**Background**

Small joinery shops and serious home woodworkers cut many mortises for doors, chairs and tables. Chopping them by hand is slow. They need a benchtop mortising machine: a hand-fed machine that drives a square hollow chisel, with an auger turning inside it, into the wood. It stands on a wooden bench in a dusty indoor workshop.

**Goals**

- Cut square holes from 1/4 to 1/2 inch, at least 65 mm deep in 38 x 89 mm stock standing on edge.
- Place a mortise's centre anywhere from 15 to 55 mm from the work's back face, and guide the work over at least 290 mm so that holes can be joined into a slot.
- Put 1,500 N on the chisel from a hand pull of no more than 200 N.
- Cover the whole stroke in one pull. The tool must rise and stay up when the handle is let go.
- Keep work 45 to 89 mm high on the table against a 400 N pull as the chisel is drawn out.
- Hold the work's guide still against a 200 N push at its end.
- Shield the tool during the cut and leave the cut visible.
- Allow tool changes without taking the machine apart.

**Constraints**

- Volume: 3,000 a year.
- Tooling: standard hollow chisels with 19.05 mm (3/4 inch) shanks, and their augers.
- Supply: 120 V, 60 Hz, earthed 15 A outlet.
- Height above the bench at most 850 mm, including the moving handle.
- Mass at most 32 kg, so that two people can place it easily.
- The maker has a general machine shop with welding, sheet-metal work and assembly. Suppliers nearby offer castings, forgings, extrusions, mouldings, gears, springs, coatings and catalogue parts.

**Design reasoning**

**What the cut asks of the frame**

The chisel pushes back with 1,500 N, and drawing it out pulls with 400 N. Work 89 mm high must pass under the points, and the points must then reach 65 mm into it. I set a stroke of 123 mm. The points stand 135 mm above the table at the top and 12 mm at the bottom, so the hardened tool never reaches the table. In 89 mm stock that leaves 77 mm of depth, which is also the chisel's square length below its shoulder.

**Two columns behind the chisel**

The columns stand 161 mm behind the chisel, which leaves room for the work and its fence. The thrust therefore bends them with 1,500 x 0.161 = 242 Nm.

One round column of 36 mm would be as stiff as two of 30 mm. It would need a key to stop the head from swinging, and a side force at the chisel would reach a key 18 mm from the axis about nine times larger. Two columns 76 mm apart see about twice the force, so I take two.

Both are C45 steel, turned and ground to 29.95 mm for 30 mm bores. One has the rack cut into it. At the tooth roots its section modulus is about 1,900 mm³, so half the moment gives 121,000 / 1,900 = 64 MPa. Spigots locate the columns in the base, M10 screws pull them down from below, and a bridge ties their tops.

**Feed: force against reach**

A module 2.5 pinion with 23 teeth has a pitch radius of 28.75 mm. The middle of the grip is 330 mm from the shaft, so the ratio is 11.5 : 1. A pull of 200 N makes 2,300 N. The head's estimated weight adds 144 N and the return spring takes at least 350 N, which leaves up to 2,090 N before friction. I estimate about 197 N at the grip for the full 1,500 N, to be tested.

With 35 teeth the pull would be about 300 N, half as much again as the brief allows; 23 teeth bring it to 300 x 23 / 35 = 197 N. A lever long enough to do the same would stand about 940 mm high when upright, over the limit. But 23 teeth turn the lever about 245 degrees over the full 123 mm, too far for one pull. A plastic clip, 38 mm high, therefore goes on the guide column between the head and the rubber ring under the bridge, and holds the working stroke to its lowest 85 mm. The points then start 97 mm above the table, and the auger's tip clears 89 mm work by 5 mm. For tool changes the clip is pulled off and kept on the same column below the head, where the model shows it.

The working stroke turns the lever 170 degrees and takes the hand 0.98 m. The lever's hub engages a cross pin in the shaft and can be reset in steps of 60 degrees. Started 78 degrees behind upright, the lever ends 92 degrees in front of it, clear of the bench. With the clip off, it swings back to 153 degrees behind upright and hangs behind the machine.

**Bringing the head back up**

A coil spring whose force rises only a quarter over 123 mm must first be squeezed about 490 mm, more than the columns' 412 mm. A gas spring of 350 N and 140 mm stroke fits beside the columns. It keeps 3.7 mm of its stroke at the top and 13 mm at the bottom. A rubber ring under the bridge stops the head.

**Driving the auger, holding the chisel**

A belt drive would add pulleys, a guard and a second spindle. The 250 W, 1,720 rpm motor carries its chuck directly and gives 250 / 180 = 1.4 Nm. A two-pole motor of the same power would give half the torque at twice the rubbing speed.

The chisel's shoulder bears on a steel bushing in the head's nose, so its thrust bypasses the motor. The bushing's 19.08 mm bore leaves 0.03 mm of play on the shank. Two 50 mm windows, shut by snap-in covers, give access to the chuck.

**Stopping at depth**

A slit collar clamps on the rack column by a hand knob. A thrust bearing under the knob turns more of the hand's torque into clamping. If the collar slips or is set too low, the head lands on an 8 mm hardened pin in the other column.

**Guiding and holding the wood**

The fence is 326 mm long and rides on a 25 mm bar through a post on the base. Its face moves from 64 to 9 mm behind the chisel's axis. A spring pushes it forward against a long adjusting screw, and a clamping lever locks the bar. The fence's foot runs 0.5 mm above the table, so it can barely roll.

A fork on a 12 mm hexagonal post holds the wood down. With the fence right back, 400 N acts 101 mm from the post: 40,400 / 180 = 224 MPa, against a yield of about 340 MPa for C45. The fork's arms sink into notches in the fence for low work, giving a range of 37 to 97 mm.

**The guard**

A red ABS collar clamps on the nose and carries a hinged ABS frame with a U of clear polycarbonate riveted into it. An outer shield slides down over the inner one. The hinge lets the whole guard swing away for tool changes.

**How the pieces are made**

- **Base, head, bridge, fence and fork:** sand-cast grey iron, machined only at their seats and working faces. Walls of 5 mm on base and head keep the mass down; the shapes need draft and machining stock. The depth collar is ductile iron.
- **Shafts, lever, hub, fence bar and stop collar:** turned from bar, then milled, broached or cross-drilled. The pinion is hobbed.
- **Switch box, covers, tool rack, guard collar and carrier:** injection moulded, with even walls and draft.
- **Clear shields:** bent from 1.5 mm sheet.
- **Stroke clip:** sawn from an extruded PP section.
- **Table:** routed from 16 mm MDF and varnished.
- **Bought:** motor, chucks, gas spring, tooling, switch, knobs and fasteners.

**Order of assembly**

1. Slide the stroke clip onto the guide column. Pin the columns and bolt them to the base. Add the depth collar, then lower the head.
2. Hold the pinion inside the head and push the shaft through it from the right. Fit hub, spring and lever.
3. Fit gas spring, rubber ring and bridge.
4. Fit chuck and wired switch box to the motor, then bolt the motor down.
5. Fit bushing, chisel, auger, covers and guard.
6. Fit table, fence, hold-down and tool rack.

**Check against the brief**

| Target | Verdict |
|---|---|
| 1/4 to 1/2 inch chisels, 19.05 mm shank | Fit met; cutting to be tested |
| 65 mm deep in 38 x 89 stock | Met at 77 mm with the 3/8 inch chisel, only with the guard swung open and its collar raised 25 mm; other chisel sizes to be tested |
| Centre 15 to 55 mm from the back face | Met: 9 to 64 mm |
| 290 mm of guidance | Met: fence 326 mm |
| 1,500 N from 200 N | To be tested: 300 x 23 / 35 = 197 N estimated, which leaves only 3 N; guide friction and the gas spring's rise must be worked out, and the lever lengthened if they take more |
| Whole stroke in one pull | Met for the 85 mm working stroke, with the clip above the head and the lever reset two steps to the rear |
| Head rises and stays up | To be tested: 350 − 144 = 206 N, less up to 58 N for the weight of the lever in front of the shaft, leaves 148 N for friction |
| Hold-down, 45 to 89 mm, 400 N | Range met; post at 224 MPa; screw grip to be tested |
| 200 N at the fence's end | To be tested: 33 Nm on a joint held by one M8 screw |
| Tool shielded, cut visible | Shielding missed beyond about 12 mm of depth; the shields are clear |
| Tool change without dismantling | Met: with the clip off, 221 mm between bushing and table lets the 200 mm auger drop out |
| 120 V, 60 Hz, 15 A outlet | Met by the motor and earthed plug: 250 / 120 = 2.1 A before losses |
| Height 850 mm | Met: about 778 mm, when the lever is reset past upright with the head at the top |
| Mass 32 kg | To be weighed: the finished pieces are estimated at 29 kg, and the specified 25 kg must be corrected |
| Dusty workshop | Not shown: the head is open below at the rack and the motor's cowl has air slots; wear and heating in dust to be tested |
| 3,000 a year | Not shown: machining times and suppliers' capacity have to be worked out |

The guard is the weakest point. Shut, with its collar 25 mm up the nose, it allows only about 12 mm of depth before it meets the fork. In stock under 26 mm wide its collar meets the hold-down post 8 mm before the stop pin, so the depth collar must be set. Swung open for deeper cuts, the guard bares the turning tool beside the hands; before release it must become a clear shield that rests on the fork or the work and slides up the head as the chisel sinks. How it is guided over the 85 mm stroke, past the chuck's housing and covers, has still to be worked out; the model has only the hinged guard.

Other trade-offs:

- The depth collar should hold 1.9 to 2.4 kN, while a 200 N pull with no wood under the chisel brings up to about 2.1 kN before friction. A 300 N pull would bring up to 3.2 kN and could push the collar down until the head lands on the stop pin. This stays open: the clamp needs a second screw or a larger knob before release.
- The hold-down post yields at an estimated 600 to 900 N, so a jammed chisel must be eased out until a thicker post is drawn.
- The guard springs' hooks may not last 100,000 openings; their stress must be worked out and the wire or bend changed to suit.
- The reset lever swings 506 mm behind the chisel and needs that space.
- A 200 N pull at the upright grip tips the machine with 200 x 0.645 = 129 Nm, and its weight holds at most 74 Nm, so it must be bolted down through its two bench holes.
- Through mortises need the work packed up or, in 89 mm stock, cut from both faces, as the chisel is square for only 77 mm.

design.py (build123d, millimetres) builds the pieces and their assembly, and ends with product, the parts list, where each made piece names the folder of its shop programs. Its other words: bodies: what moves as one, the first standing still; joins: how the copies of a body hold; joints: a tree, each at 0 in the pose drawn; after: joints that move first; holds_by: the pair that keeps a setting, or hand, or load; stops: copies that meet at the end of a range; couples: gears, screws, belts and cables; springs: their two ends; cables: drawn only; order: each copy with the way it comes from, and how far; show: about six seconds of the product at work; comes_out: pulls right out; yearly: how many are made in a year; spec: the ratings, loads, sizes and flows of such a product; turn: leaves its place by turning. Part 1 of 3:

FILE: design.py
"""Benchtop hollow chisel mortiser. The chisel's axis is x = y = 0; the user stands at +x."""
from functools import cache
from math import acos, asin, atan2, cos, degrees, hypot, pi, radians, sin, sqrt, tan

from build123d import *


DRAFT, FINE_DRAFT = 1.5, 1  # degrees: flat castings; head and mouldings
WALL, BLEND, SKIN, STOCK = 5, 3, 2.5, 2.5  # iron walls and their blends, plastic walls, machining stock
PLAY = 0.05  # comes off every shaft that runs or slides
PRESS = 0.03  # comes off the reamed hole of an m6 dowel pin
PITCH = {4: 0.7, 5: 0.8, 6: 1, 8: 1.25, 10: 1.5}  # ISO coarse threads

# Base and table
BASE_REAR, BASE_KNEE, BASE_FRONT, BASE_TAIL, BASE_HALF = -192, -95, 69, 66, 96
BASE_H, DECK_H, BASE_SLOPE, LIP, LIP_H, ARCH_H = 48, 42, 11, 3, 6, 7
SIDE_ARCHES, FRONT_ARCH = ((-171, -112), (-67, 26)), 60
POST_REAR, POST_FRONT, POST_HALF, POST_H, POST_ROOT, POST_TOP_R = -183, -137, 20, 113, 28, 26.5
SEAT_EDGE, SEAT_FLOOR, SEAT_UNDER, RIB_H, RIB_T = 22, 24, 12, 20, 6  # column seats and ribs
STUD_TAP = 13  # the lower ball stud's thread ends outside the column's seat
BENCH_HOLES = [(-107, -55), (-107, 55)]
TABLE_W, TABLE_L, TABLE_T, TABLE_R, TABLE_X, TABLE_SINK = 152, 337, 16, 3, -16, 16
TABLE_HOLES = [(TABLE_X, -62), (TABLE_X, 62)]
TABLE_Z = BASE_H + TABLE_T

# Columns, bridge, depth collar
COLUMN_X, COLUMN_D, COLUMN_L = -161, 30, 412
COLUMN_Y = 38
COLUMNS = [(COLUMN_X, -COLUMN_Y), (COLUMN_X, COLUMN_Y)]
SPIGOT_D, SPIGOT_L, FOOT_TAP, TOP_TAP = 25, 23, 15, 22
PEG_D, PEG_L, PEG_DROP, PEG_TIP, PEG_SLOT = 6, 12, 4, 17, 7.5  # a pin in a slot of the base turns the rack to the pinion
STOP_D, STOP_L, STOP_TIP = 8, 20, 22  # a pin in the guide column ends the stroke above the table
BRIDGE_Z, BRIDGE_T, BRIDGE_R, BRIDGE_NOSE = BASE_H + COLUMN_L, 11, 25, 31
BUMPER_D, BUMPER_T = 29, 6
CLIP_T, CLIP_H, CLIP_MOUTH, CLIP_Z = 3, 38, 25, 102  # above the head it keeps the lever to one pull; for tool changes it waits here, below
DEPTH_Z, DEPTH_D, DEPTH_H = 149, 43, 25
DEPTH_EAR, DEPTH_EAR_W, DEPTH_SCREW, DEPTH_SLIT, DEPTH_STUD = 35, 24, 26, 2, 30
RACE_D, RACE_T = 16, 5  # thrust bearing F8-16M, which doubles the knob's clamping force

# Head; heights count from its underside
HEAD_Z, HEAD_H, HEAD_REAR, HEAD_STEP, CHAMBER_R, WINDOW_Z = 316, 124, -187, -49, 44, 62
HEAD_HALF, NECK_HALF, WINDOW_D = 62, 33, 50
FLANGE_R, FLANGE_Z, MOTOR_Z = 58, 115, 128
REGISTER_D, REGISTER_H, GUIDE_L, CHANNEL_HALF, STOP_FACE_Y = 82, 4, 25, 17, -28
MOTOR_BOLTS = [(53 * cos(radians(a)), 53 * sin(radians(a))) for a in (-120, -25, 25, 120)]
NOSE_D, NOSE_L, BELLY = 40, 41, 1.5
LOCK_Z, GRUB_D, GRUB_L, GRUB_SINK = -22, 8, 10, 10  # the chisel's screw lies flush, so that the guard slides up over it
DOOR_HOLES = [(-34, 49), (-34, 75)]  # tapped, and left empty
BOSS_Y, STUD_Y = 66, 65  # the seats of washer and ball stud stand proud to be faced
RACK_PAD_X, RACK_Z, RACK_SCREW_Y, RACK_SCREW_Z, RACK_WALL = -189, 49, 27, 26, 4
GAS_X, GAS_LOW, GAS_L, GAS_STROKE, GAS_BODY, GAS_RISE, GAS_END = -166, 25, 371, 140, 206, 13, 21
GAS_FULL = 2 * GAS_END + GAS_BODY + GAS_STROKE  # the head meets its stops before either end of this stroke

# Feed
MODULE, TEETH, BACKLASH, PINION_W, PINION_HUB, PINION_HUB_D = 2.5, 23, 0.2, 16, 13, 36
PITCH_R, RACK_PITCH, RACK_LINE = MODULE * TEETH / 2, pi * MODULE, COLUMN_D / 2 - MODULE
SHAFT_X, SHAFT_Z = COLUMN_X + RACK_LINE + PITCH_R, 63
LEVER_LEAN, LEVER_D, LEVER_L, LEVER_Y = 6.8, 18, 386, 95
RACK_GAPS = [HEAD_Z + SHAFT_Z - BASE_H - PITCH_R * radians(LEVER_LEAN) + k * RACK_PITCH for k in range(-17, 10)]
PINION_FACE = COLUMN_Y + PINION_W / 2
SHAFT_D, JOURNAL_D, SHAFT_FLANGE_D, SHAFT_FLANGE_T, SHAFT_END = 20, 28, 35, 4, 131
KEY_W, KEY_L, KEY_DEPTH, KEYWAY_TOP = 6, 28, 3.5, 12.8  # DIN 6885 A
KEY_Y = PINION_FACE - (PINION_W + PINION_HUB) / 2
HUB_D, HUB_Y, HUB_L, HUB_CUP_D, HUB_CUP = 64, 72, 49, 28, 15
HUB_DOG_D, HUB_DOG_L, HUB_TAIL_D, HUB_TAIL_L = 44, 10, 34, 11
PIN_D, PIN_L, SLOT_W, SLOT_DEPTH, SLOTS = 8, 40, 8.2, 9, 3  # clutch
PIN_Y, CLUTCH_LIFT = HUB_Y + SLOT_DEPTH - PIN_D / 2, SHAFT_END - HUB_Y - HUB_L
LEVER_FOOT, LEVER_SEAT_D, LEVER_SEAT_L = 11, LEVER_D - 0.03, 22
ROLL_D, ROLL_L, ROLL_AT = 5, 28, 25  # a spring pin through hub and lever
GRIP_L, GRIP_CAP, GRIP_R, GRIP_TAIL, FINGER_PITCH, FINGER_DEPTH = 112, 6, 16.5, 13, 28, 5
GRIP_SEAT = LEVER_D - 0.6  # the rubber is stretched over the lever
FEED, THRUST, HAND, PULL_OUT = 110, 1500, 200, 400  # mm down from here; N at the chisel, at the grip for that thrust, and to draw a stuck chisel
STOP_Z = HEAD_Z - FEED - STOP_D / 2 - BASE_H

# Tooling
SHANK_D, SHANK_L = 19.05, 40  # 3/4 inch mortise chisel shank
BUSH_D, BUSH_L, BUSH_FLANGE_D, BUSH_FLANGE_T, BUSH_HOLE = 25, 38, 32, 3, 9
CHISEL_W, CHISEL_L, AUGER_D = 9.5, 86, 7
CHISEL_Z = HEAD_Z - NOSE_L - BUSH_FLANGE_T
B16_BIG, B16_SMALL, B16_L = 15.733, 14.534, 24  # DIN 238 taper B16
TAPER_GRIP = 0.08  # a chuck is knocked on until its taper is this tight
CHUCK_L, CHUCK_D, SLEEVE_L, SLEEVE_D = 62, 32, 37, 43
CHUCK_DROP = 23  # the working chuck's back, below the motor's face
ARBOR_L, ARBOR_TAIL_D, ARBOR_TAIL_L = 94, 10.5, 27

# Fence and hold-down
FENCE_X, FENCE_L, FENCE_H, FENCE_FOOT, FENCE_T = -64, 326, 53, 49, 6
BAR_Z, BAR_D, BAR_L, BAR_X = 86, 25, 242, -73  # places on the bar count back from its front end
BAR_HEAD_D, BAR_HEAD_L, BAR_FLATS, BAR_FLAT_L, BAR_PIN, BAR_POST = 27, 65, 23, 36, 39, 28
BAR_SCREW, BAR_SINK, BAR_TAP, BUTT_HALF, BUTT_H = 8, 18.4, 14, 16, 37  # one screw draws the bar's end onto a faced boss
NOTCH_Z, NOTCH_PLAY = 36, 3.5  # the fork's arms sink into the fence for low work
FENCE_Z = TABLE_Z + 0.5  # clears a board that comes thick
BUTT_X, BUTT_Z = BAR_X - FENCE_X, BAR_Z - FENCE_Z
PAD_H = BUTT_Z - BAR_FLATS / 2
RING_X, RING_D, RING_L = -292, 35, 13
LOCK_D, LOCK_L = 10, 45  # stud of the clamping lever
PLATE_T, PLATE_W, PLATE_UP, PLATE_ARCH, PLATE_DOWN, ADJUSTER_DROP, ADJUSTER_L, ADJUSTER_GAP = 12, 46, 18, 42, 41, 30, 70, 3
HEX_AF, HEX_L, HEX_Z = 12, 124, FENCE_Z + PAD_H
BAR_HEX = HEX_AF + 0.1  # the post goes right through the bar, and stands on the fence's pad
FORK_Z, FORK_T, FORK_L, FORK_BACK, FORK_HALF, FORK_GAP, FORK_ROOT = 119, 13, 113, 18, 38, 22, 18
FORK_BOSS_D, FORK_H, FORK_SCREW_Z, FORK_HEX, WING_L = 31, 37, 27, 12.2, 30  # the wing screw's seat and length
RELIEF_X, RELIEF_L, RELIEF_W, RELIEF_H = -21, 12, 20, 4  # room for the fence spring under the lowered fork

# Guard; heights count from the collar's underside
GUARD_Z, GUARD_R, GUARD_BACK, COLLAR_H, CARRIER_H, CARRIER_T = HEAD_Z - NOSE_L, 42, 35, 13, 27, 3
EAR_X, EAR_SCREW_X, EAR_SLIT, EAR_T, COLLAR_SEAT = -61, -54, 3, 4, NOSE_D + PLAY
HINGE_X, HINGE_Z, LUG_Y, LUG_T, LUG_GAP = 52, -6, 4, 3.4, 0.3
HOOK_UP, HOOK_DOWN, HOOK_D = (42, -22, COLLAR_H - SKIN), (26, -39, 0), 2  # a second spring hangs on the far side
SHIELD_T, SHIELD_BACK, SHIELD_CORNER, SHIELD_FOOT, INNER_H, OUTER_H = 1.5, 33, 6, -89, 72, 61.5
INNER_R = GUARD_R - CARRIER_T - SHIELD_T + 0.2
OUTER_R = INNER_R + SHIELD_T + 0.05
SHIELD_SCREW_X, RIVET_Z, RIVET_GRIP, WING_Z, WING_WASHER, SHIELD_SLOT, SHIELD_TRAVEL = -8, -21, 4, -74, 0.8, 4.5, 34
INNER_FOOT = SHIELD_FOOT + 3

# Motor, switch box, tool rack; places on the box count from the middle of its back
MOTOR_R, FIN_R, SHIELD_H, COWL_Z, COWL_R, MOTOR_H, MOTOR_PAD = 58, 66, 14, 137, 69.5, 199, 66
BOX_X, BOX_Z, BOX_W, BOX_H, BOX_R = -17, 518, 126, 118, 5
BOX_T, LID_T = 42, 8
LID_SCREWS = [(x, y) for x in (-57, 57) for y in (-53, 53)]
BOX_SCREWS = [(x - BOX_X, y) for x in (-22, 22) for y in (-40, 40)]
PORT_AT, PORT_W, PORT_H, EARTH_AT, BOARD_AT = (8, -5), 34, 48, (-2, 11), (8, -15)
EARTH_LUG_T, EARTH_LUG_L, EARTH_WASHER_T = 0.75, 17, 0.9
CAPACITOR_AT, BOSS_H, BOX_WASHER_T = (-34, -36), 12, 1.2
GLAND_X, GLAND_D, SWITCH_Y, SWITCH_CUT, BOX_MID = 20, 16.2, -5, (50, 24), 22
KEY_BOSS_AT, KEY_BOSS_D, KEY_HOLE_D = (13, -41), 19, 9
COVER_D, COVER_T, COVER_LEG_W, COVER_BARB = 57, 2, 8, 0.6  # a second cover shuts the far window
RACK_L, RACK_W, RACK_H, RACK_SKIRT, RACK_KNEE = 91, 76, 46, 26, 37
RACK_BIG, RACK_SMALL = [(x, y) for x in (-24, -53) for y in (-18, 18)], [(-78, y) for y in (-24, -8, 8, 24)]

UP, DOWN = (Align.CENTER, Align.CENTER, Align.MIN), (Align.CENTER, Align.CENTER, Align.MAX)
PX, NX, PY, NY, PZ, NZ = (1, 0, 0), (-1, 0, 0), (0, 1, 0), (0, -1, 0), (0, 0, 1), (0, 0, -1)


def lean(height, angle=FINE_DRAFT):
    return height * tan(radians(angle))


def both_sides(at):
    x, y, z = at
    return [Vector(x, y, z), Vector(x, -y, z)]


def facing(at, way, x_dir=None):
    return Plane(at, x_dir=x_dir, z_dir=way).location


def rod(at, way, d, length, mode=Mode.ADD):
    with Locations(facing(at, way)):
        Cylinder(d / 2, length, align=UP, mode=mode)


def bore(at, way, d, depth):
    rod(at, way, d, depth, Mode.SUBTRACT)


def cone(at, way, d0, d1, length, mode=Mode.ADD):
    with Locations(facing(at, way)):
        Cone(d0 / 2, d1 / 2, length, align=UP, mode=mode)


def block(x0, x1, y0, y1, z0, z1, mode=Mode.ADD):
    with Locations(((x0 + x1) / 2, (y0 + y1) / 2, (z0 + z1) / 2)):
        Box(abs(x1 - x0), abs(y1 - y0), abs(z1 - z0), mode=mode)


def oblong(x0, x1, y0, y1, r=0, mode=Mode.ADD):
    with Locations(((x0 + x1) / 2, (y0 + y1) / 2)):
        RectangleRounded(abs(x1 - x0), abs(y1 - y0), r, mode=mode) if r else Rectangle(abs(x1 - x0), abs(y1 - y0), mode=mode)


def outline(*points, mode=Mode.ADD):
    """A polygon through the points, whichever way round they run."""
    turn = sum(a[0] * b[1] - a[1] * b[0] for a, b in zip(points, points[1:] + points[:1]))
    Polygon(*(points if turn > 0 else points[::-1]), align=None, mode=mode)


def turned(*points, mode=Mode.ADD):
    """Revolves (r, z) points about z."""
    with BuildPart() as body:
        with BuildSketch(Plane.XZ):
            outline(*points)
        revolve(axis=Axis.Z)
    add(body.part, mode=mode)


def prism(plane, points, half):
    with BuildPart() as body:
        with BuildSketch(plane):
            outline(*points)
        extrude(amount=half, both=True)
    return body.part


def pilot_depth(d, depth):
    return depth + 3 * PITCH[d]


def tapped(at, way, d, depth):
    """A blind thread, with its tap-drill hole and the drill's point."""
    core = round(d - PITCH[d], 1)
    bore(at, way, d, depth)
    bore(at, way, core, pilot_depth(d, depth))
    cone(Vector(at) + Vector(way) * pilot_depth(d, depth), way, core, 0, 0.3 * core, Mode.SUBTRACT)


def upright(part):
    return [e for e in part.edges().filter_by(GeomType.LINE) if abs(e.tangent_at().Z) > 0.8]


def top_edges(part):
    return part.faces().sort_by(Axis.Z)[-1].outer_wire().edges()


# ---------------------------------------------------------------- frame

def skirt(inset, height, slope, radius):
    with BuildPart() as body:
        with BuildSketch():
            side = [(BASE_REAR, BASE_TAIL), (BASE_KNEE, BASE_HALF), (BASE_FRONT, BASE_HALF)]
            outline(*side, *[(x, -y) for x, y in side[::-1]])
            if inset:
                offset(amount=-inset, kind=Kind.INTERSECTION)
        extrude(amount=height, taper=slope)
        fillet(upright(body.part), radius)
    return body.part


def arches(grow):
    """The arches between the feet, grown by the height of the lip."""
    shape = lambda a, b: [(a - grow / 2, 0), (a - grow / 2 + ARCH_H + grow, ARCH_H + grow), (b + grow / 2 - ARCH_H - grow, ARCH_H + grow), (b + grow / 2, 0)]
    return [*(prism(Plane.XZ, shape(*arch), BASE_HALF + 5) for arch in SIDE_ARCHES), prism(Plane.YZ.offset(BASE_FRONT), shape(-FRONT_ARCH, FRONT_ARCH), 20)]


@cache
def base_core():
    with BuildPart() as hollow:  # ribs and bosses underneath
        add(skirt(LIP + WALL, BASE_H - WALL, BASE_SLOPE, 4))
        block(BASE_REAR, BASE_KNEE + WALL, -BASE_HALF, BASE_HALF, DECK_H - WALL, BASE_H, Mode.SUBTRACT)
        with BuildSketch(Plane.XY.offset(BASE_H)):
            oblong(BASE_REAR, COLUMN_X + 19, -BASE_HALF, BASE_HALF)
        extrude(amount=SEAT_UNDER - 2 - BASE_H, taper=2, mode=Mode.SUBTRACT)
        with BuildSketch(Plane.XY.offset(BASE_H)):
            oblong(TABLE_X - RIB_T / 2, TABLE_X + RIB_T / 2, -BASE_HALF, BASE_HALF)
            for y in (-COLUMN_Y, COLUMN_Y):
                oblong(COLUMN_X, BASE_FRONT, y - RIB_T / 2, y + RIB_T / 2)
        extrude(amount=-RIB_H, taper=2, mode=Mode.SUBTRACT)
        roofs = [f for f in hollow.faces().filter_by(Axis.Z) if f.center().Z > DECK_H - WALL - 1]
        fillet([e for f in roofs for e in f.edges() if abs(e.center().X - BASE_KNEE - WALL) > 0.1], BLEND)
        for x, y in TABLE_HOLES:
            cone((x, y, BASE_H), NZ, 18, 16, RIB_H, Mode.SUBTRACT)
        for x, y in BENCH_HOLES:
            cone((x, y, BASE_H), NZ, 19.5, 17, BASE_H, Mode.SUBTRACT)  # stands on the bench
        with BuildSketch(Plane.XY.offset(SEAT_UNDER - 3)):
            oblong(BASE_REAR + 17, COLUMN_X + 26, -SEAT_EDGE + 3, SEAT_EDGE - 3, 5)
        extrude(amount=DECK_H - WALL - SEAT_UNDER + 3, taper=3)
        add(arches(0))
    return hollow.part


@cache
def base_outside():
    with BuildPart() as lip:
        block(BASE_REAR, BASE_FRONT, -BASE_HALF, BASE_HALF, 0, LIP_H)
        add(arches(LIP_H))
        add(skirt(0, ARCH_H + LIP_H + 1, 3, 8), mode=Mode.INTERSECT)
    with BuildPart() as post:
        with BuildSketch(Plane.XY.offset(POST_ROOT)):
            oblong(POST_REAR, POST_FRONT, -POST_HALF, POST_HALF, 4)
        extrude(amount=POST_H - POST_ROOT, taper=DRAFT)
        with BuildSketch(Plane.YZ):
            Rectangle(4 * POST_HALF, 2 * BAR_Z)
            with Locations((0, BAR_Z)):
                Circle(POST_TOP_R)
        extrude(amount=BASE_REAR, mode=Mode.INTERSECT)
    with BuildPart() as base:
        add(skirt(LIP, BASE_H + STOCK, BASE_SLOPE, 6))
        with BuildSketch(Plane.XZ) as deck:
            outline((POST_FRONT + 1, DECK_H), (BASE_KNEE - 1, DECK_H), (BASE_KNEE + 1, BASE_H + 4), (POST_FRONT - 3, BASE_H + 4))
            fillet(deck.vertices().group_by(Axis.Y)[0], BLEND)
        extrude(amount=BASE_HALF, both=True, mode=Mode.SUBTRACT)
        add([lip.part, post.part])
        cone((GAS_X, 12 - STUD_Y - STOCK, LIP_H), PZ, 27, 23, GAS_LOW + 3)  # boss for the gas spring's stud
    return base.part


def make_base():
    with BuildPart() as base:
        add(base_outside())
        add(base_core(), mode=Mode.SUBTRACT)
        block(BASE_KNEE - 5, BASE_FRONT, -BASE_HALF, BASE_HALF, BASE_H, POST_H, Mode.SUBTRACT)
        for x, y in COLUMNS:
            block(BASE_REAR, POST_FRONT + 5, SEAT_EDGE * y / COLUMN_Y, 2 * y, BASE_H, POST_H, Mode.SUBTRACT)
            bore((x, y, SEAT_FLOOR), PZ, SPIGOT_D, BASE_H)
            bore((x, y, 0), PZ, 11, BASE_H)
            bore((x, y, 0), PZ, 18, SEAT_UNDER)
        with BuildSketch(Plane.XY.offset(BASE_H)):
            SlotCenterPoint((COLUMN_X, COLUMN_Y + PEG_TIP / 2), (COLUMN_X, COLUMN_Y + PEG_TIP), PEG_D + PLAY)
        extrude(amount=-PEG_SLOT, mode=Mode.SUBTRACT)
        for holes, d in ((BENCH_HOLES, 9), (TABLE_HOLES, 6)):
            for x, y in holes:
                bore((x, y, 0), PZ, d, POST_H)
        bore((BASE_REAR, 0, BAR_Z), PX, BAR_D, 70)
        bore((COLUMN_X, 0, BAR_Z), PZ, LOCK_D, 40)
        bore((GAS_X, -STUD_Y, GAS_LOW), NY, 16, 10)
        tapped((GAS_X, -STUD_Y, GAS_LOW), PY, 8, STUD_TAP)
    return base.part


def make_table():
    with BuildPart() as table:
        with BuildSketch():
            RectangleRounded(TABLE_W, TABLE_L, TABLE_R)
        extrude(amount=TABLE_T)
        with Locations(*[(x - TABLE_X, y, TABLE_T) for x, y in TABLE_HOLES]):
            CounterSinkHole(3.3, TABLE_SINK / 2, counter_sink_angle=90)
    return table.part


def column_profile():
    r, s = (COLUMN_D - PLAY) / 2, (SPIGOT_D - 0.02) / 2
    return [(s - 1, -SPIGOT_L), (s, 1 - SPIGOT_L), (s, 0), (r, 0), (r, COLUMN_L - 1), (r - 1, COLUMN_L)]


def pinned_column(z, d, length, tip):
    """A column with a hole at z for a pin that ends tip from the axis."""
    with BuildPart() as column:
        turned((0, -SPIGOT_L), *column_profile(), (0, COLUMN_L))
        tapped((0, 0, -SPIGOT_L), PZ, 10, FOOT_TAP)
        tapped((0, 0, COLUMN_L), NZ, 10, TOP_TAP)
        bore((0, tip, z), NY, d - PRESS, length + 1)
    return column.part


def make_guide_column():
    return pinned_column(STOP_Z, STOP_D, STOP_L, STOP_TIP)


def make_stroke_clip():
    r = (COLUMN_D - PLAY) / 2 - 0.02  # it springs shut on the column
    with BuildPart() as clip:
        turned((r, 0), (r + CLIP_T, 0), (r + CLIP_T, CLIP_H), (r, CLIP_H))
        block(0, COLUMN_D, -CLIP_MOUTH / 2, CLIP_MOUTH / 2, 0, CLIP_H, Mode.SUBTRACT)
    return clip.part


def make_rack_column():
    half = lambda x: RACK_PITCH / 4 + (x - RACK_LINE) * tan(radians(20))
    root, tip = RACK_LINE - 1.25 * MODULE, COLUMN_D / 2 + 0.5
    with BuildPart() as column:
        add(pinned_column(-PEG_DROP, PEG_D, PEG_L, PEG_TIP))
        with BuildSketch(Plane.XZ):
            with Locations(*[(0, z) for z in RACK_GAPS]):
                outline((root, -half(root)), (tip, -half(tip)), (tip, half(tip)), (root, half(root)))
        extrude(amount=COLUMN_D, both=True, mode=Mode.SUBTRACT)
    return column.part

def bridge_casting():
    with BuildPart() as bridge:
        with BuildSketch(Plane.XY.offset(-STOCK)) as plan:
            SlotCenterToCenter(2 * COLUMN_Y, 2 * BRIDGE_R, rotation=90)
            outline((0, -24), (BRIDGE_R, -24), (BRIDGE_NOSE, -12), (BRIDGE_NOSE, 12), (BRIDGE_R, 24), (0, 24))
            fillet([v for v in plan.vertices() if v.X > BRIDGE_R - 1 and abs(v.Y) < COLUMN_Y - 1], 10)
        extrude(amount=BRIDGE_T + STOCK, taper=DRAFT)
        fillet(top_edges(bridge.part), 1.5)
    return bridge.part


def make_bridge():
    with BuildPart() as bridge:
        add(bridge_casting())
        split(bisect_by=Plane.XY)
        for _, y in COLUMNS:
            bore((0, y, 0), PZ, 10.5, BRIDGE_T)
    return bridge.part


def depth_collar_casting():
    with BuildPart() as collar:
        with BuildSketch(Plane.XY.offset(-STOCK)) as plan:
            Circle(DEPTH_D / 2)
            oblong(-DEPTH_EAR, 0, -DEPTH_EAR_W / 2 - 1, DEPTH_EAR_W / 2 + 1)
            fillet([v for v in plan.vertices() if v.X < -1 and abs(v.Y) > 1], 3)
        extrude(amount=DEPTH_H + 2 * STOCK, taper=DRAFT)
    return collar.part

def make_depth_collar():
    with BuildPart() as collar:
        add(depth_collar_casting())
        block(-DEPTH_D, DEPTH_D, -DEPTH_D, DEPTH_D, 0, DEPTH_H, Mode.INTERSECT)
        bore((0, 0, 0), PZ, COLUMN_D, DEPTH_H)
        block(-DEPTH_D, 0, -DEPTH_SLIT / 2, DEPTH_SLIT / 2, 0, DEPTH_H, Mode.SUBTRACT)
        bore((-DEPTH_SCREW, DEPTH_EAR_W / 2 - 1, DEPTH_H / 2), PY, RACE_D, 10)
        bore((-DEPTH_SCREW, 0, DEPTH_H / 2), PY, 9, DEPTH_EAR_W)
        bore((-DEPTH_SCREW, 0, DEPTH_H / 2), NY, 8, DEPTH_EAR_W)
    return collar.part


# ---------------------------------------------------------------- head and feed

def slab(x0, x1, z0, z1, half, corner=0):
    """A block that is drawn both ways from the parting y = 0, with its sizes at y = half."""
    grow = lean(half)
    with BuildPart() as body:
        with BuildSketch(Plane.XZ):
            oblong(x0 - grow, x1 + grow, z0 - grow, z1 + grow)
        extrude(amount=half, both=True, taper=FINE_DRAFT)
        if corner:
            fillet([e for e in upright(body.part) if abs(e.center().Y) > 1 and e.center().X < x0 + 1], corner)
    return body.part


def drum(r, z0, z1, tail=0):
    """An upright round body whose ends have draft; tail runs its sides on to the rear."""
    with BuildPart() as body:
        with BuildSketch(Plane.XY.offset(z0 - 5)):
            Circle(r)
            if tail:
                oblong(-tail, 0, -r, r)
        extrude(amount=z1 - z0 + 10)
        add(slab(-r - 9, r + 9, z0, z1, r + 0.5), mode=Mode.INTERSECT)
    return body.part


@cache
def head_core(prints=20):
    inner, front = HEAD_HALF - WALL, HEAD_STEP - WALL
    with BuildPart() as core:  # gear room, open below, and chuck chamber, open above
        for room in (slab(COLUMN_X + 22, front, -prints, HEAD_H - WALL, inner), slab(HEAD_REAR + 8, front - 5, -prints + 2, HEAD_H - WALL - 1, CHANNEL_HALF),
                     slab(HEAD_REAR + 7, front - 9, GUIDE_L, HEAD_H - GUIDE_L + 2, inner, 10), slab(front - 5, -20, 9, FLANGE_Z - 3, NECK_HALF - WALL)):
            add(room.fillet(BLEND, [e for e in room.edges() if abs(e.center().Y) > 1]))
        add(drum(CHAMBER_R - WALL, 8, MOTOR_Z + prints))
        cone((SHAFT_X, -HEAD_HALF, SHAFT_Z), PY, 38, 34, 13, Mode.SUBTRACT)
        cone((SHAFT_X, HEAD_HALF, SHAFT_Z), NY, 46, 42, 13, Mode.SUBTRACT)
    return core.part


@cache
def head_outside():
    with BuildPart() as box:
        add(slab(HEAD_REAR, HEAD_STEP, -BELLY, HEAD_H, HEAD_HALF, 16))
        fillet([e for y in (0, -1) for e in box.faces().sort_by(Axis.Y)[y].edges() if abs(e.center().X - HEAD_STEP) < 0.1], 3)
    with BuildPart() as head:
        with BuildSketch(Plane.XY.offset(-5)) as neck:
            Circle(CHAMBER_R)
            oblong(HEAD_STEP, 0, -NECK_HALF, NECK_HALF)
            oblong(HEAD_STEP - 5, HEAD_STEP, -CHAMBER_R, CHAMBER_R)
            fillet([v for v in neck.vertices() if abs(abs(v.Y) - NECK_HALF) < 0.1], 2 * BLEND)
        extrude(amount=HEAD_H + 5)
        add(slab(HEAD_REAR, FLANGE_R, 0, FLANGE_Z + 3, CHAMBER_R + 0.5), mode=Mode.INTERSECT)
        add(box.part)
        add(drum(FLANGE_R, FLANGE_Z, HEAD_H - 1, -HEAD_STEP + 5))
        add(drum(FLANGE_R - 0.5, FLANGE_Z + 3, MOTOR_Z + STOCK - 0.5))
        add(drum(NOSE_D / 2 + 2, -NOSE_L - STOCK, 3))
        add(slab(RACK_PAD_X - STOCK, HEAD_REAR + 3, RACK_Z - 2, RACK_Z + RACK_H + 2, RACK_SCREW_Y + 7))
        rise = BOSS_Y + STOCK - HEAD_HALF
        cone((SHAFT_X, -HEAD_HALF, SHAFT_Z), NY, 32, 30, rise)
        cone((SHAFT_X, HEAD_HALF, SHAFT_Z), PY, 52, 40, rise)
        cone((GAS_X, 3 - HEAD_HALF, GAS_LOW + GAS_L - HEAD_Z), NY, 18, 15, rise + 2)
    return head.part


def make_head():
    stud_z = GAS_LOW + GAS_L - HEAD_Z
    with BuildPart() as head:
        add(head_outside())
        add(head_core(), mode=Mode.SUBTRACT)
        bore((0, 0, MOTOR_Z), PZ, 2 * FLANGE_R + 10, 10)
        bore((0, 0, MOTOR_Z), NZ, REGISTER_D, REGISTER_H)
        for x, y in MOTOR_BOLTS:
            bore((x, y, MOTOR_Z), NZ, 5.5, MOTOR_Z - FLANGE_Z + 3)
        for x, y in COLUMNS:
            bore((x, y, -5), PZ, COLUMN_D, HEAD_H + 10)
        block(HEAD_REAR - 5, COLUMN_X + 30, STOP_FACE_Y, HEAD_HALF + 5, -5, 0, Mode.SUBTRACT)  # lands on the depth collar or the stop pin
        turned((0, 12), (0, -NOSE_L - 5), (NOSE_D, -NOSE_L - 5), (NOSE_D, -2), (NOSE_D / 2, -2), (NOSE_D / 2, -NOSE_L), (BUSH_D / 2, -NOSE_L), (BUSH_D / 2, 12), mode=Mode.SUBTRACT)
        bore((0, -FLANGE_R, WINDOW_Z), PY, WINDOW_D, 2 * FLANGE_R)
        for way, d in ((NY, SHAFT_D), (PY, JOURNAL_D)):
            bore((SHAFT_X, 0, SHAFT_Z), way, d, BOSS_Y)
            bore((SHAFT_X, way[1] * BOSS_Y, SHAFT_Z), way, 56, 10)
        bore((GAS_X, -STUD_Y, stud_z), NY, 30, 10)
        bore((GAS_X, -STUD_Y, stud_z), PY, 8, STUD_Y - COLUMN_Y - 10)
        bore((0, 0, LOCK_Z), NY, GRUB_D, NOSE_D)
        cone((0, -NOSE_D / 2, LOCK_Z), PY, GRUB_SINK, 0, GRUB_SINK / 2, Mode.SUBTRACT)
        for x, z in DOOR_HOLES:
            bore((x, -NECK_HALF - 1, z), PY, 4, 15)
        block(RACK_PAD_X - 10, RACK_PAD_X, -HEAD_HALF, HEAD_HALF, 0, HEAD_H, Mode.SUBTRACT)
        for y in (-RACK_SCREW_Y, RACK_SCREW_Y):
            bore((RACK_PAD_X, y, RACK_Z + RACK_SCREW_Z), PX, 5, 12)
    return head.part


def make_pinion():
    base, tip, root = PITCH_R * cos(radians(20)), PITCH_R + MODULE, PITCH_R - 1.25 * MODULE
    involute = lambda r: tan(acos(base / r)) - acos(base / r)
    half = lambda r: (RACK_PITCH / 2 - BACKLASH) / (2 * PITCH_R) + involute(PITCH_R) - involute(max(r, base))
    flank = lambda side: [(r * cos(half(r)), side * r * sin(half(r))) for r in (base, base + 1, PITCH_R, PITCH_R + 1.3, tip)]
    with BuildSketch() as tooth:
        with BuildLine():
            Spline(*flank(-1))
            Spline(*flank(1))
            RadiusArc(flank(1)[-1], flank(-1)[-1], tip)
            Polyline(flank(1)[0], (root - 1, flank(1)[0][1]), (root - 1, flank(-1)[0][1]), flank(-1)[0])
        make_face()
    with BuildPart() as pinion:
        with BuildSketch():
            Circle(root)
            with PolarLocations(0, TEETH):
                add(tooth.sketch)
        extrude(amount=PINION_W)
        rod((0, 0, PINION_W), PZ, PINION_HUB_D, PINION_HUB)
        bore((0, 0, 0), PZ, SHAFT_D, PINION_W + PINION_HUB)
        block(0, KEYWAY_TOP, -KEY_W / 2, KEY_W / 2, 0, PINION_W + PINION_HUB, Mode.SUBTRACT)
        bore((0, 0, PINION_W + PINION_HUB / 2), PY, 6, PINION_HUB_D)
    return pinion.part


def shaft_profile():
    r, j, f, end, face = (SHAFT_D - PLAY) / 2, (JOURNAL_D - PLAY) / 2, SHAFT_FLANGE_D / 2, -BOSS_Y - 0.3, BOSS_Y
    return [(r - 0.5, end), (r, end + 0.5), (r, PINION_FACE), (j - 0.5, PINION_FACE), (j, PINION_FACE + 0.5), (j, face), (f, face), (f, face + SHAFT_FLANGE_T),
            (r, face + SHAFT_FLANGE_T), (r, SHAFT_END - 0.5), (r - 0.5, SHAFT_END)]


def make_pinion_shaft():
    end = shaft_profile()[0][1]
    with BuildPart() as shaft:
        turned((0, end), *shaft_profile(), (0, SHAFT_END))
        tapped((0, 0, end), PZ, 8, 16)
        tapped((0, 0, SHAFT_END), NZ, 8, 16)
        bore((-SHAFT_D, 0, PIN_Y), PX, PIN_D - PRESS, 2 * SHAFT_D)
        with BuildSketch(Plane((SHAFT_D / 2 - KEY_DEPTH, 0, KEY_Y), x_dir=PZ, z_dir=PX)):
            SlotOverall(KEY_L, KEY_W)
        extrude(amount=KEY_W, mode=Mode.SUBTRACT)
    return shaft.part


def hub_profile():
    r, dog, tail, step = HUB_D / 2, HUB_DOG_D / 2, HUB_TAIL_D / 2, HUB_L - HUB_TAIL_L
    return [(dog - 1, 0), (dog, 1), (dog, HUB_DOG_L), (r - 1, HUB_DOG_L), (r, HUB_DOG_L + 1), (r, step - 1), (r - 1, step), (tail, step), (tail, HUB_L - 0.5), (tail - 0.5, HUB_L)]


def make_lever_hub():
    with BuildPart() as hub:
        turned((SHAFT_D / 2, 0), *hub_profile(), (HUB_CUP_D / 2, HUB_L), (HUB_CUP_D / 2, HUB_L - HUB_CUP), (SHAFT_D / 2, HUB_L - HUB_CUP))
        with PolarLocations(0, SLOTS, angular_range=180):
            Box(HUB_D, SLOT_W, SLOT_DEPTH, align=UP, mode=Mode.SUBTRACT)
        bore((0, LEVER_FOOT, LEVER_Y - HUB_Y), PY, LEVER_D, HUB_D)
        bore((0, ROLL_AT, 0), PZ, ROLL_D, HUB_L)
    return hub.part


def lever_profile():
    s, r, top = LEVER_SEAT_D / 2, LEVER_D / 2, LEVER_L - GRIP_CAP
    return [(s - 1, LEVER_FOOT), (s, LEVER_FOOT + 1), (s, LEVER_FOOT + LEVER_SEAT_L), (r, LEVER_FOOT + LEVER_SEAT_L + 1), (r, top - 2), (r - 1, top)]


def make_lever():
    with BuildPart() as lever:
        turned((0, LEVER_FOOT), *lever_profile(), (0, LEVER_L - GRIP_CAP))
        bore((0, -LEVER_D, ROLL_AT), PY, ROLL_D, 2 * LEVER_D)
    return lever.part


@cache
def grip_outside():
    with BuildPart() as grip:
        for z in [GRIP_L * k / 32 for k in range(33)]:
            tail = (1 - min(z / FINGER_PITCH, 1)) ** 2
            palm = GRIP_R - (GRIP_R - GRIP_TAIL) * tail
            ridge = (1 - tail) * (1 + FINGER_DEPTH * cos(pi * z / FINGER_PITCH) ** 2)  # stands out between the fingers
            with BuildSketch(Plane.XY.offset(z)):
                with BuildLine():
                    turns = [radians(a) for a in range(0, 360, 30)]
                    Spline(*[(palm * cos(t) - ridge * min(cos(t), 0) ** 2, (palm - 1.5) * sin(t)) for t in turns], periodic=True)
                make_face()
        loft()
    return grip.part


def make_grip():
    with BuildPart() as grip:
        add(grip_outside())
        bore((0, 0, 0), PZ, GRIP_SEAT, GRIP_L - GRIP_CAP)
    return grip.part


def make_bushing():
    r, inner = (BUSH_D - 0.03) / 2, SHANK_D / 2 + 0.015
    with BuildPart() as bushing:
        turned((inner, -BUSH_FLANGE_T), (BUSH_FLANGE_D / 2, -BUSH_FLANGE_T), (BUSH_FLANGE_D / 2, 0), (r, 0), (r, BUSH_L - 0.5), (r - 0.5, BUSH_L), (inner, BUSH_L))
        bore((0, 0, NOSE_L + LOCK_Z), NY, BUSH_HOLE, BUSH_D)
    return bushing.part


def taper_r(along):
    """Radius of the male taper, from the chuck's back."""
    return (B16_BIG + TAPER_GRIP - (B16_BIG - B16_SMALL) * along / B16_L) / 2


def arbor_profile():
    t, r = ARBOR_TAIL_D / 2, SHANK_D / 2
    return [(t - 0.5, -ARBOR_L - ARBOR_TAIL_L), (t, 0.5 - ARBOR_L - ARBOR_TAIL_L), (t, -ARBOR_L), (r - 0.5, -ARBOR_L), (r, 0.5 - ARBOR_L), (r, -2), (taper_r(-2), -2), (taper_r(B16_L - 1), B16_L - 1)]


def make_arbor():
    with BuildPart() as arbor:
        turned((0, -ARBOR_L - ARBOR_TAIL_L), *arbor_profile(), (0, B16_L - 1))
    return arbor.part


# ---------------------------------------------------------------- fence and hold-down

@cache
def fence_casting():
    half, back = FENCE_L / 2, -FENCE_T - lean(FENCE_H + STOCK, DRAFT)
    with BuildPart() as trough:  # the room between the end gussets
        with BuildSketch(Plane.XY.offset(FENCE_H + 1)):
            oblong(-FENCE_FOOT - 10, -FENCE_T, FENCE_T - half + 1, half - FENCE_T - 1)
        extrude(amount=FENCE_T - FENCE_H - 1, taper=DRAFT)
        fillet([e for e in trough.edges() if e.center().Z < FENCE_H], 3)
    with BuildPart() as notches:
        with BuildSketch(Plane.XY.offset(FENCE_H + 1)):
            oblong(-2 * FENCE_T, 2 * FENCE_T, FORK_GAP - NOTCH_PLAY, FORK_HALF + NOTCH_PLAY)
        extrude(amount=NOTCH_Z - FENCE_H - 1, taper=DRAFT)
        fillet(notches.edges().filter_by(Axis.X).group_by(Axis.Z)[0], BLEND)
        mirror(about=Plane.XZ)
    with BuildPart() as fence:
        with BuildSketch(Plane.XY.offset(-STOCK)):
            oblong(-FENCE_FOOT, STOCK + 1, -half - 0.5, half + 0.5)
        extrude(amount=FENCE_H + STOCK, taper=DRAFT)
        add(prism(Plane.XZ, [(-FENCE_FOOT - 1, FENCE_T - 1), (-FENCE_T, FENCE_H), (-FENCE_T, FENCE_H + 5), (-FENCE_FOOT - 1, FENCE_H + 5)], FENCE_L), mode=Mode.SUBTRACT)
        fillet([e for e in fence.edges().filter_by(Axis.Y) if e.center().X < 0 < e.center().Z], 5)
        add([trough.part, notches.part], mode=Mode.SUBTRACT)
        with BuildSketch(Plane.XY.offset(FENCE_T - 1)):
            oblong(BUTT_X - BAR_FLAT_L + 1, back + 3, -14, 14, 3)  # pad under the bar
        extrude(amount=PAD_H + STOCK - FENCE_T + 1, taper=3)
        with BuildSketch(Plane.XY.offset(FENCE_T - 1)):
            oblong(BUTT_X - STOCK, 0, -BUTT_HALF, BUTT_HALF, 3)
        extrude(amount=BUTT_H - FENCE_T + 1, taper=DRAFT)
    return fence.part


def make_fence():
    with BuildPart() as fence:
        add(fence_casting())
        block(-FENCE_FOOT - 1, 0, -FENCE_L, FENCE_L, 0, FENCE_H + 1, Mode.INTERSECT)
        block(-FENCE_FOOT, BUTT_X, -20, 20, PAD_H, FENCE_H, Mode.SUBTRACT)
        with Locations(facing((0, 0, BUTT_Z), PX)):
            CounterSinkHole((BAR_SCREW + 1) / 2, BAR_SINK / 2, -BUTT_X, 90)
    return fence.part


def bar_profile():
    r, h = (BAR_D - PLAY) / 2, BAR_HEAD_D / 2
    return [(h - 0.5, 0), (h, 0.5), (h, BAR_HEAD_L), (r, BAR_HEAD_L), (r, BAR_L - 2), (r - 2, BAR_L)]


def make_fence_bar():
    with BuildPart() as bar:  # x is up, z runs to the rear
        turned((0, 0), *bar_profile(), (0, BAR_L))
        for side in (-1, 1):
            block(side * BAR_FLATS / 2, side * BAR_D, -BAR_D, BAR_D, 0, BAR_FLAT_L, Mode.SUBTRACT)
        with BuildSketch(Plane((0, 0, BAR_POST), x_dir=PZ, z_dir=PX)):
            RegularPolygon(BAR_HEX / 2, 6, major_radius=False)
        extrude(amount=BAR_D, both=True, mode=Mode.SUBTRACT)
        bore((0, 0, BAR_POST), PY, 6, BAR_D)
        bore((0, -BAR_D, BAR_PIN), PY, 4 - PRESS, 2 * BAR_D)
        tapped((0, 0, 0), PZ, BAR_SCREW, BAR_TAP)
    return bar.part


def make_stop_collar():
    r = RING_D / 2
    with BuildPart() as collar:
        turned((BAR_D / 2, 0), (r - 0.5, 0), (r, 0.5), (r, RING_L - 0.5), (r - 0.5, RING_L), (BAR_D / 2, RING_L))
        bore((0, 0, RING_L / 2), PX, 5, RING_D)
    return collar.part


def make_end_plate():
    with BuildPart() as plate:
        with BuildSketch():
            with BuildLine():
                sides = Polyline((PLATE_UP, -PLATE_W / 2), (-PLATE_DOWN, -PLATE_W / 2), (-PLATE_DOWN, PLATE_W / 2), (PLATE_UP, PLATE_W / 2))
                RadiusArc(sides @ 1, sides @ 0, PLATE_ARCH)
            make_face()
        extrude(amount=PLATE_T)
        bore((0, 0, 0), PZ, BAR_D, PLATE_T)
        bore((-ADJUSTER_DROP, 0, 0), PZ, 6, PLATE_T)
        bore((0, 0, PLATE_T / 2), NY, 6, PLATE_W)
    return plate.part


def make_hold_down_post():
    corner = HEX_AF / sqrt(3)
    with BuildPart() as post:
        with BuildSketch():
            RegularPolygon(corner, 6)
        extrude(amount=HEX_L)
        turned((0, 0), (corner - 1.5, 0), (corner + 0.5, 2), (corner + 0.5, HEX_L - 2), (corner - 1.5, HEX_L), (0, HEX_L), mode=Mode.INTERSECT)
    return post.part


@cache
def hold_down_casting():
    with BuildPart() as fork:
        with BuildSketch(Plane.XY.offset(-STOCK)) as plan:
            side = [(-FORK_BACK, FORK_HALF - 8), (FORK_ROOT + 10, FORK_HALF), (FORK_L, FORK_HALF), (FORK_L, FORK_GAP), (FORK_ROOT, FORK_GAP)]
            outline(*side, *[(x, -y) for x, y in side[::-1]])
            fillet(plan.vertices(), 5)
        extrude(amount=FORK_T + STOCK, taper=DRAFT)
        fillet(top_edges(fork.part), 1.5)
        cone((0, 0, FORK_T), PZ, FORK_BOSS_D, FORK_BOSS_D - 2, FORK_H - FORK_T)
        cone((0, 0, FORK_T - 2), PZ, FORK_BOSS_D + 4, FORK_BOSS_D - 1, 6)
        fillet(top_edges(fork.part), 2)
    return fork.part


def make_hold_down():
    with BuildPart() as fork:
        add(hold_down_casting())
        split(bisect_by=Plane.XY)
        with BuildSketch():
            RegularPolygon(FORK_HEX / 2, 6, major_radius=False)
        extrude(amount=FORK_H, mode=Mode.SUBTRACT)
        with BuildSketch():
            with Locations((RELIEF_X, 0)):
                SlotCenterToCenter(RELIEF_L, RELIEF_W, rotation=90)
        extrude(amount=RELIEF_H, mode=Mode.SUBTRACT)
        bore((0, 0, FORK_SCREW_Z), PY, 6, FORK_BOSS_D)
    return fork.part

# ---------------------------------------------------------------- guard

def collar_blank():
    """The collar before its hinge lugs and spring eye get their side outline."""
    with BuildPart() as collar:
        with BuildSketch(Plane.XY.offset(COLLAR_H)):
            Circle(GUARD_R + 0.5)
            oblong(EAR_X, 0, -EAR_SLIT / 2 - EAR_T, EAR_SLIT / 2 + EAR_T)
            with PolarLocations(GUARD_R - 1.5, 2, -78, 15, endpoint=True):
                Circle(3.5)  # finger ribs
        extrude(amount=-COLLAR_H, taper=FINE_DRAFT)
        with BuildSketch(Plane.XY.offset(COLLAR_H)):
            for side in (-1, 1):
                oblong(GUARD_R - 2, HINGE_X + 5, side * LUG_Y, side * (LUG_Y + LUG_T))
        extrude(amount=HINGE_Z - 5 - COLLAR_H, taper=FINE_DRAFT)
        with BuildSketch(Plane.XY.offset(COLLAR_H)):
            with Locations(HOOK_UP[:2]):
                SlotCenterPoint((-2.5, 1.3), (0, 0), 6)
            mirror(about=Plane.XZ)
        extrude(amount=-SKIN, taper=FINE_DRAFT)
    return collar.part


def collar_slope():
    return prism(Plane.XZ, [(GUARD_R + 3, COLLAR_H), (HINGE_X + 6, 1), (HINGE_X + 6, COLLAR_H)], LUG_Y + LUG_T + 1)

def collar_moulding():
    with BuildPart() as collar:
        add(collar_blank())
        add(collar_slope(), mode=Mode.SUBTRACT)
        foot = HINGE_Z - 5
        add(prism(Plane.XZ, [(GUARD_R - 3, 0), (GUARD_R + 2, 0), (HINGE_X - 4.5, HINGE_Z - 2), (HINGE_X - 2, foot), (GUARD_R - 3, foot)], 10), mode=Mode.SUBTRACT)
        add(prism(Plane.XZ, [(HINGE_X + 2, foot), (HINGE_X + 5, HINGE_Z - 2), (HINGE_X + 5, foot)], 10), mode=Mode.SUBTRACT)
        with BuildSketch():  # pockets between ribs
            Circle(GUARD_R - SKIN)
            Circle(NOSE_D / 2 + SKIN + 0.5, mode=Mode.SUBTRACT)
            oblong(-GUARD_R, 0, -EAR_SLIT / 2 - SKIN, EAR_SLIT / 2 + SKIN, mode=Mode.SUBTRACT)
            with PolarLocations(GUARD_R / 2, 3, -90, 180, endpoint=True):
                Rectangle(GUARD_R, 1.6, mode=Mode.SUBTRACT)
        extrude(amount=COLLAR_H - SKIN, taper=FINE_DRAFT, mode=Mode.SUBTRACT)
        cone((0, 0, 0), PZ, NOSE_D - 0.4, NOSE_D - 0.8, COLLAR_H, Mode.SUBTRACT)
        with BuildSketch():
            oblong(EAR_X - 2, 0, -EAR_SLIT / 2 - 0.2, EAR_SLIT / 2 + 0.2)
        extrude(amount=COLLAR_H, taper=FINE_DRAFT, mode=Mode.SUBTRACT)
        for eye in both_sides(HOOK_UP):
            bore(eye, PZ, HOOK_D, SKIN)
    return collar.part


def make_guard_collar():
    with BuildPart() as collar:
        add(collar_moulding())
        bore((0, 0, 0), PZ, COLLAR_SEAT, COLLAR_H)
        for x, z in ((EAR_SCREW_X, COLLAR_H / 2), (HINGE_X, HINGE_Z)):
            bore((x, -10, z), PY, 4.2, 20)
    return collar.part


def horseshoe(r, t, back):
    """A U that opens to the rear: inside radius r, t thick."""
    for radius, mode in ((r + t, Mode.ADD), (r, Mode.SUBTRACT)):
        with Locations((-GUARD_R, 0)):
            SlotCenterToCenter(2 * GUARD_R, 2 * radius, mode=mode)
    oblong(-back, 2 * r, -2 * r, 2 * r, mode=Mode.INTERSECT)


def carrier_moulding():
    y = LUG_Y + LUG_T + LUG_GAP
    with BuildPart() as carrier:
        with BuildSketch():
            horseshoe(GUARD_R - CARRIER_T, CARRIER_T, GUARD_BACK)
        extrude(amount=-CARRIER_H, taper=FINE_DRAFT)
        with BuildSketch():
            for side in (-1, 1):
                oblong(GUARD_R - 3, HINGE_X + 5.5, side * y, side * (y + CARRIER_T))
        extrude(amount=2 * HINGE_Z - 1, taper=FINE_DRAFT)
        fillet(carrier.edges().filter_by(Axis.Y).filter_by_position(Axis.X, HINGE_X, 2 * HINGE_X).group_by(Axis.Z)[0], 5)
        with BuildSketch():
            with Locations(HOOK_DOWN[:2]):
                SlotCenterPoint((-1.2, 1.8), (0, 0), 6)
            mirror(about=Plane.XZ)
        extrude(amount=-SKIN, taper=FINE_DRAFT)
        for eye in both_sides(HOOK_DOWN):
            bore(eye, NZ, HOOK_D, SKIN)
    return carrier.part


RIVETS = [((SHIELD_SCREW_X, -INNER_R, RIVET_Z), NY), ((SHIELD_SCREW_X, INNER_R, RIVET_Z), PY), ((INNER_R, 0, RIVET_Z), PX)]


def make_guard_carrier():
    with BuildPart() as carrier:
        add(carrier_moulding())
        bore((HINGE_X, -15, HINGE_Z), PY, 4.2, 30)
        for at, way in RIVETS:
            bore(at, way, 2.6, 8)
    return carrier.part


def shield(r, height):
    with BuildPart() as bent:
        with BuildSketch():
            horseshoe(r, SHIELD_T, SHIELD_BACK)
        extrude(amount=height)
        fillet(bent.edges().filter_by(Axis.Y).group_by(Axis.X)[0].group_by(Axis.Z)[0], SHIELD_CORNER)
    return bent.part


def make_inner_shield():
    with BuildPart() as inner:
        add(shield(INNER_R, INNER_H))
        for (x, y, z), way in RIVETS:
            bore(Vector(x, y, z - INNER_FOOT) - Vector(way), way, 2.6, 5)
        bore((SHIELD_SCREW_X, -GUARD_R, WING_Z - INNER_FOOT), PY, 4.2, 2 * GUARD_R)
    return inner.part


def make_outer_shield():
    with BuildPart() as outer:
        add(shield(OUTER_R, OUTER_H))
        with BuildSketch(Plane.XZ):
            with Locations((SHIELD_SCREW_X, WING_Z - SHIELD_FOOT + SHIELD_TRAVEL / 2)):
                SlotOverall(SHIELD_TRAVEL + 4, SHIELD_SLOT, rotation=90)
        extrude(amount=GUARD_R + 1, both=True, mode=Mode.SUBTRACT)
    return outer.part


# ---------------------------------------------------------------- covers, switch box, tool rack

def make_chuck_cover():
    r, wall = (WINDOW_D - PLAY) / 2, CHAMBER_R - WALL - 0.2
    with BuildPart() as legs:  # two barbed legs, whose ramps take up the cast wall's scatter and let go at a pull
        turned((r - 1.25, wall - 4), (r - 0.4, wall - 4), (r + COVER_BARB, wall - 1.2), (r, wall), (r, CHAMBER_R + 1), (r - 1.45, CHAMBER_R + 1))
        with BuildSketch(Plane.XY.offset(CHAMBER_R + 1)):
            Rectangle(COVER_LEG_W, COVER_D)
        extrude(amount=-12, taper=FINE_DRAFT, mode=Mode.INTERSECT)
    with BuildPart() as cover:  # z points out of the window, y along the chamber's axis
        rod((0, -COVER_D, 0), PY, 2 * (CHAMBER_R + COVER_T), 2 * COVER_D)
        bore((0, -COVER_D, 0), PY, 2 * CHAMBER_R, 2 * COVER_D)
        cone((0, 0, CHAMBER_R - 12), PZ, COVER_D, COVER_D - 0.6, 16, Mode.INTERSECT)
        add(legs.part)
        with BuildSketch(Plane.XY.offset(CHAMBER_R + 1)):  # finger tab
            Rectangle(12, 2)
            with GridLocations(10.5, 0, 2, 1):
                Rectangle(2.4, 13)
        extrude(amount=8, taper=FINE_DRAFT)
    return cover.part


def tray(depth, post):
    """Half of the switch box, open at z = 0, with a post in each corner."""
    with BuildPart() as half:
        with BuildSketch():
            RectangleRounded(BOX_W, BOX_H, BOX_R)
        extrude(amount=depth, taper=FINE_DRAFT)
        fillet(top_edges(half.part), 2)
        with BuildPart(mode=Mode.SUBTRACT) as room:
            with BuildSketch():
                RectangleRounded(BOX_W - 2 * SKIN, BOX_H - 2 * SKIN, BOX_R - SKIN)
            extrude(amount=depth - SKIN, taper=FINE_DRAFT)
            fillet(top_edges(room.part), 0.8)
            with BuildSketch(Plane.XY.offset(depth)):
                with GridLocations(BOX_W, BOX_H, 2, 2):
                    RectangleRounded(2 * (post + lean(depth)), 2 * (post + lean(depth)), 5)
            extrude(amount=-depth - 1, taper=FINE_DRAFT, mode=Mode.SUBTRACT)
    return half.part


BOX_WALL = lean(BOX_T - BOX_MID)
ON_TOP = Pos(GLAND_X, BOX_H / 2 - BOX_WALL, BOX_MID) * Rot(-90 - FINE_DRAFT, 0, 0)
ON_FRONT = Pos(BOX_W / 2 - BOX_WALL, SWITCH_Y, BOX_MID) * Rot(0, 90 + FINE_DRAFT, 0) * Rot(0, 0, 90)


def box_openings():
    """The gland's hole and the switch's cut-out."""
    with BuildPart() as gland:
        with Locations(ON_TOP):
            Cylinder(GLAND_D / 2, 2 * SKIN + 2)
    with BuildPart() as switch:
        with Locations(ON_FRONT):
            Box(*SWITCH_CUT, 2 * SKIN + 2)
    return [gland.part, switch.part]


def box_shell():
    with BuildPart() as box:
        add(facing((0, 0, BOX_T), NZ, PX) * tray(BOX_T, 10))
        for x, y in LID_SCREWS:
            cone((x, y, BOX_T), NZ, 2.8, 2.5, 12, Mode.SUBTRACT)
            cone((x, y, 0), PZ, 5.6, 4.8, BOX_T - 14.5, Mode.SUBTRACT)
        cone((*CAPACITOR_AT, 1), PZ, 8, 7.4, BOSS_H - 1)
        cone((*CAPACITOR_AT, BOSS_H), NZ, 2.8, 2.55, BOSS_H - SKIN, Mode.SUBTRACT)
        for x, y in BOX_SCREWS:
            bore((x, y, 0), PZ, 4.5, SKIN)
        with BuildSketch():
            with Locations(PORT_AT):
                RectangleRounded(PORT_W, PORT_H, 4)
        extrude(amount=SKIN, mode=Mode.SUBTRACT)
    return box.part


def make_switch_box():
    with BuildPart() as box:
        add(box_shell())
        add(box_openings(), mode=Mode.SUBTRACT)
    return box.part


def make_box_lid():
    with BuildPart() as lid:
        add(tray(LID_T, 11.5))
        for x, y in LID_SCREWS:
            bore((x, y, 0), PZ, 3.8, LID_T)
            cone((x, y, LID_T), NZ, 7.6, 7.2, 4, Mode.SUBTRACT)
        cone((*KEY_BOSS_AT, LID_T), PZ, KEY_BOSS_D, KEY_BOSS_D - 4, 1.5)  # socket for the chuck key
        cone((*KEY_BOSS_AT, LID_T - 1), NZ, KEY_HOLE_D + 4.4, KEY_HOLE_D + 4, LID_T - 1)
        cone((*KEY_BOSS_AT, LID_T + 1.5), NZ, KEY_HOLE_D, KEY_HOLE_D - 0.4, LID_T - 0.5, Mode.SUBTRACT)
    return lid.part


def rack_blank():
    with BuildPart() as rack:
        with BuildSketch():
            oblong(-RACK_L, 0, -RACK_W / 2, RACK_W / 2, 4)
        extrude(amount=RACK_H, taper=FINE_DRAFT)
        fillet(top_edges(rack.part), 2.5)
    return rack.part
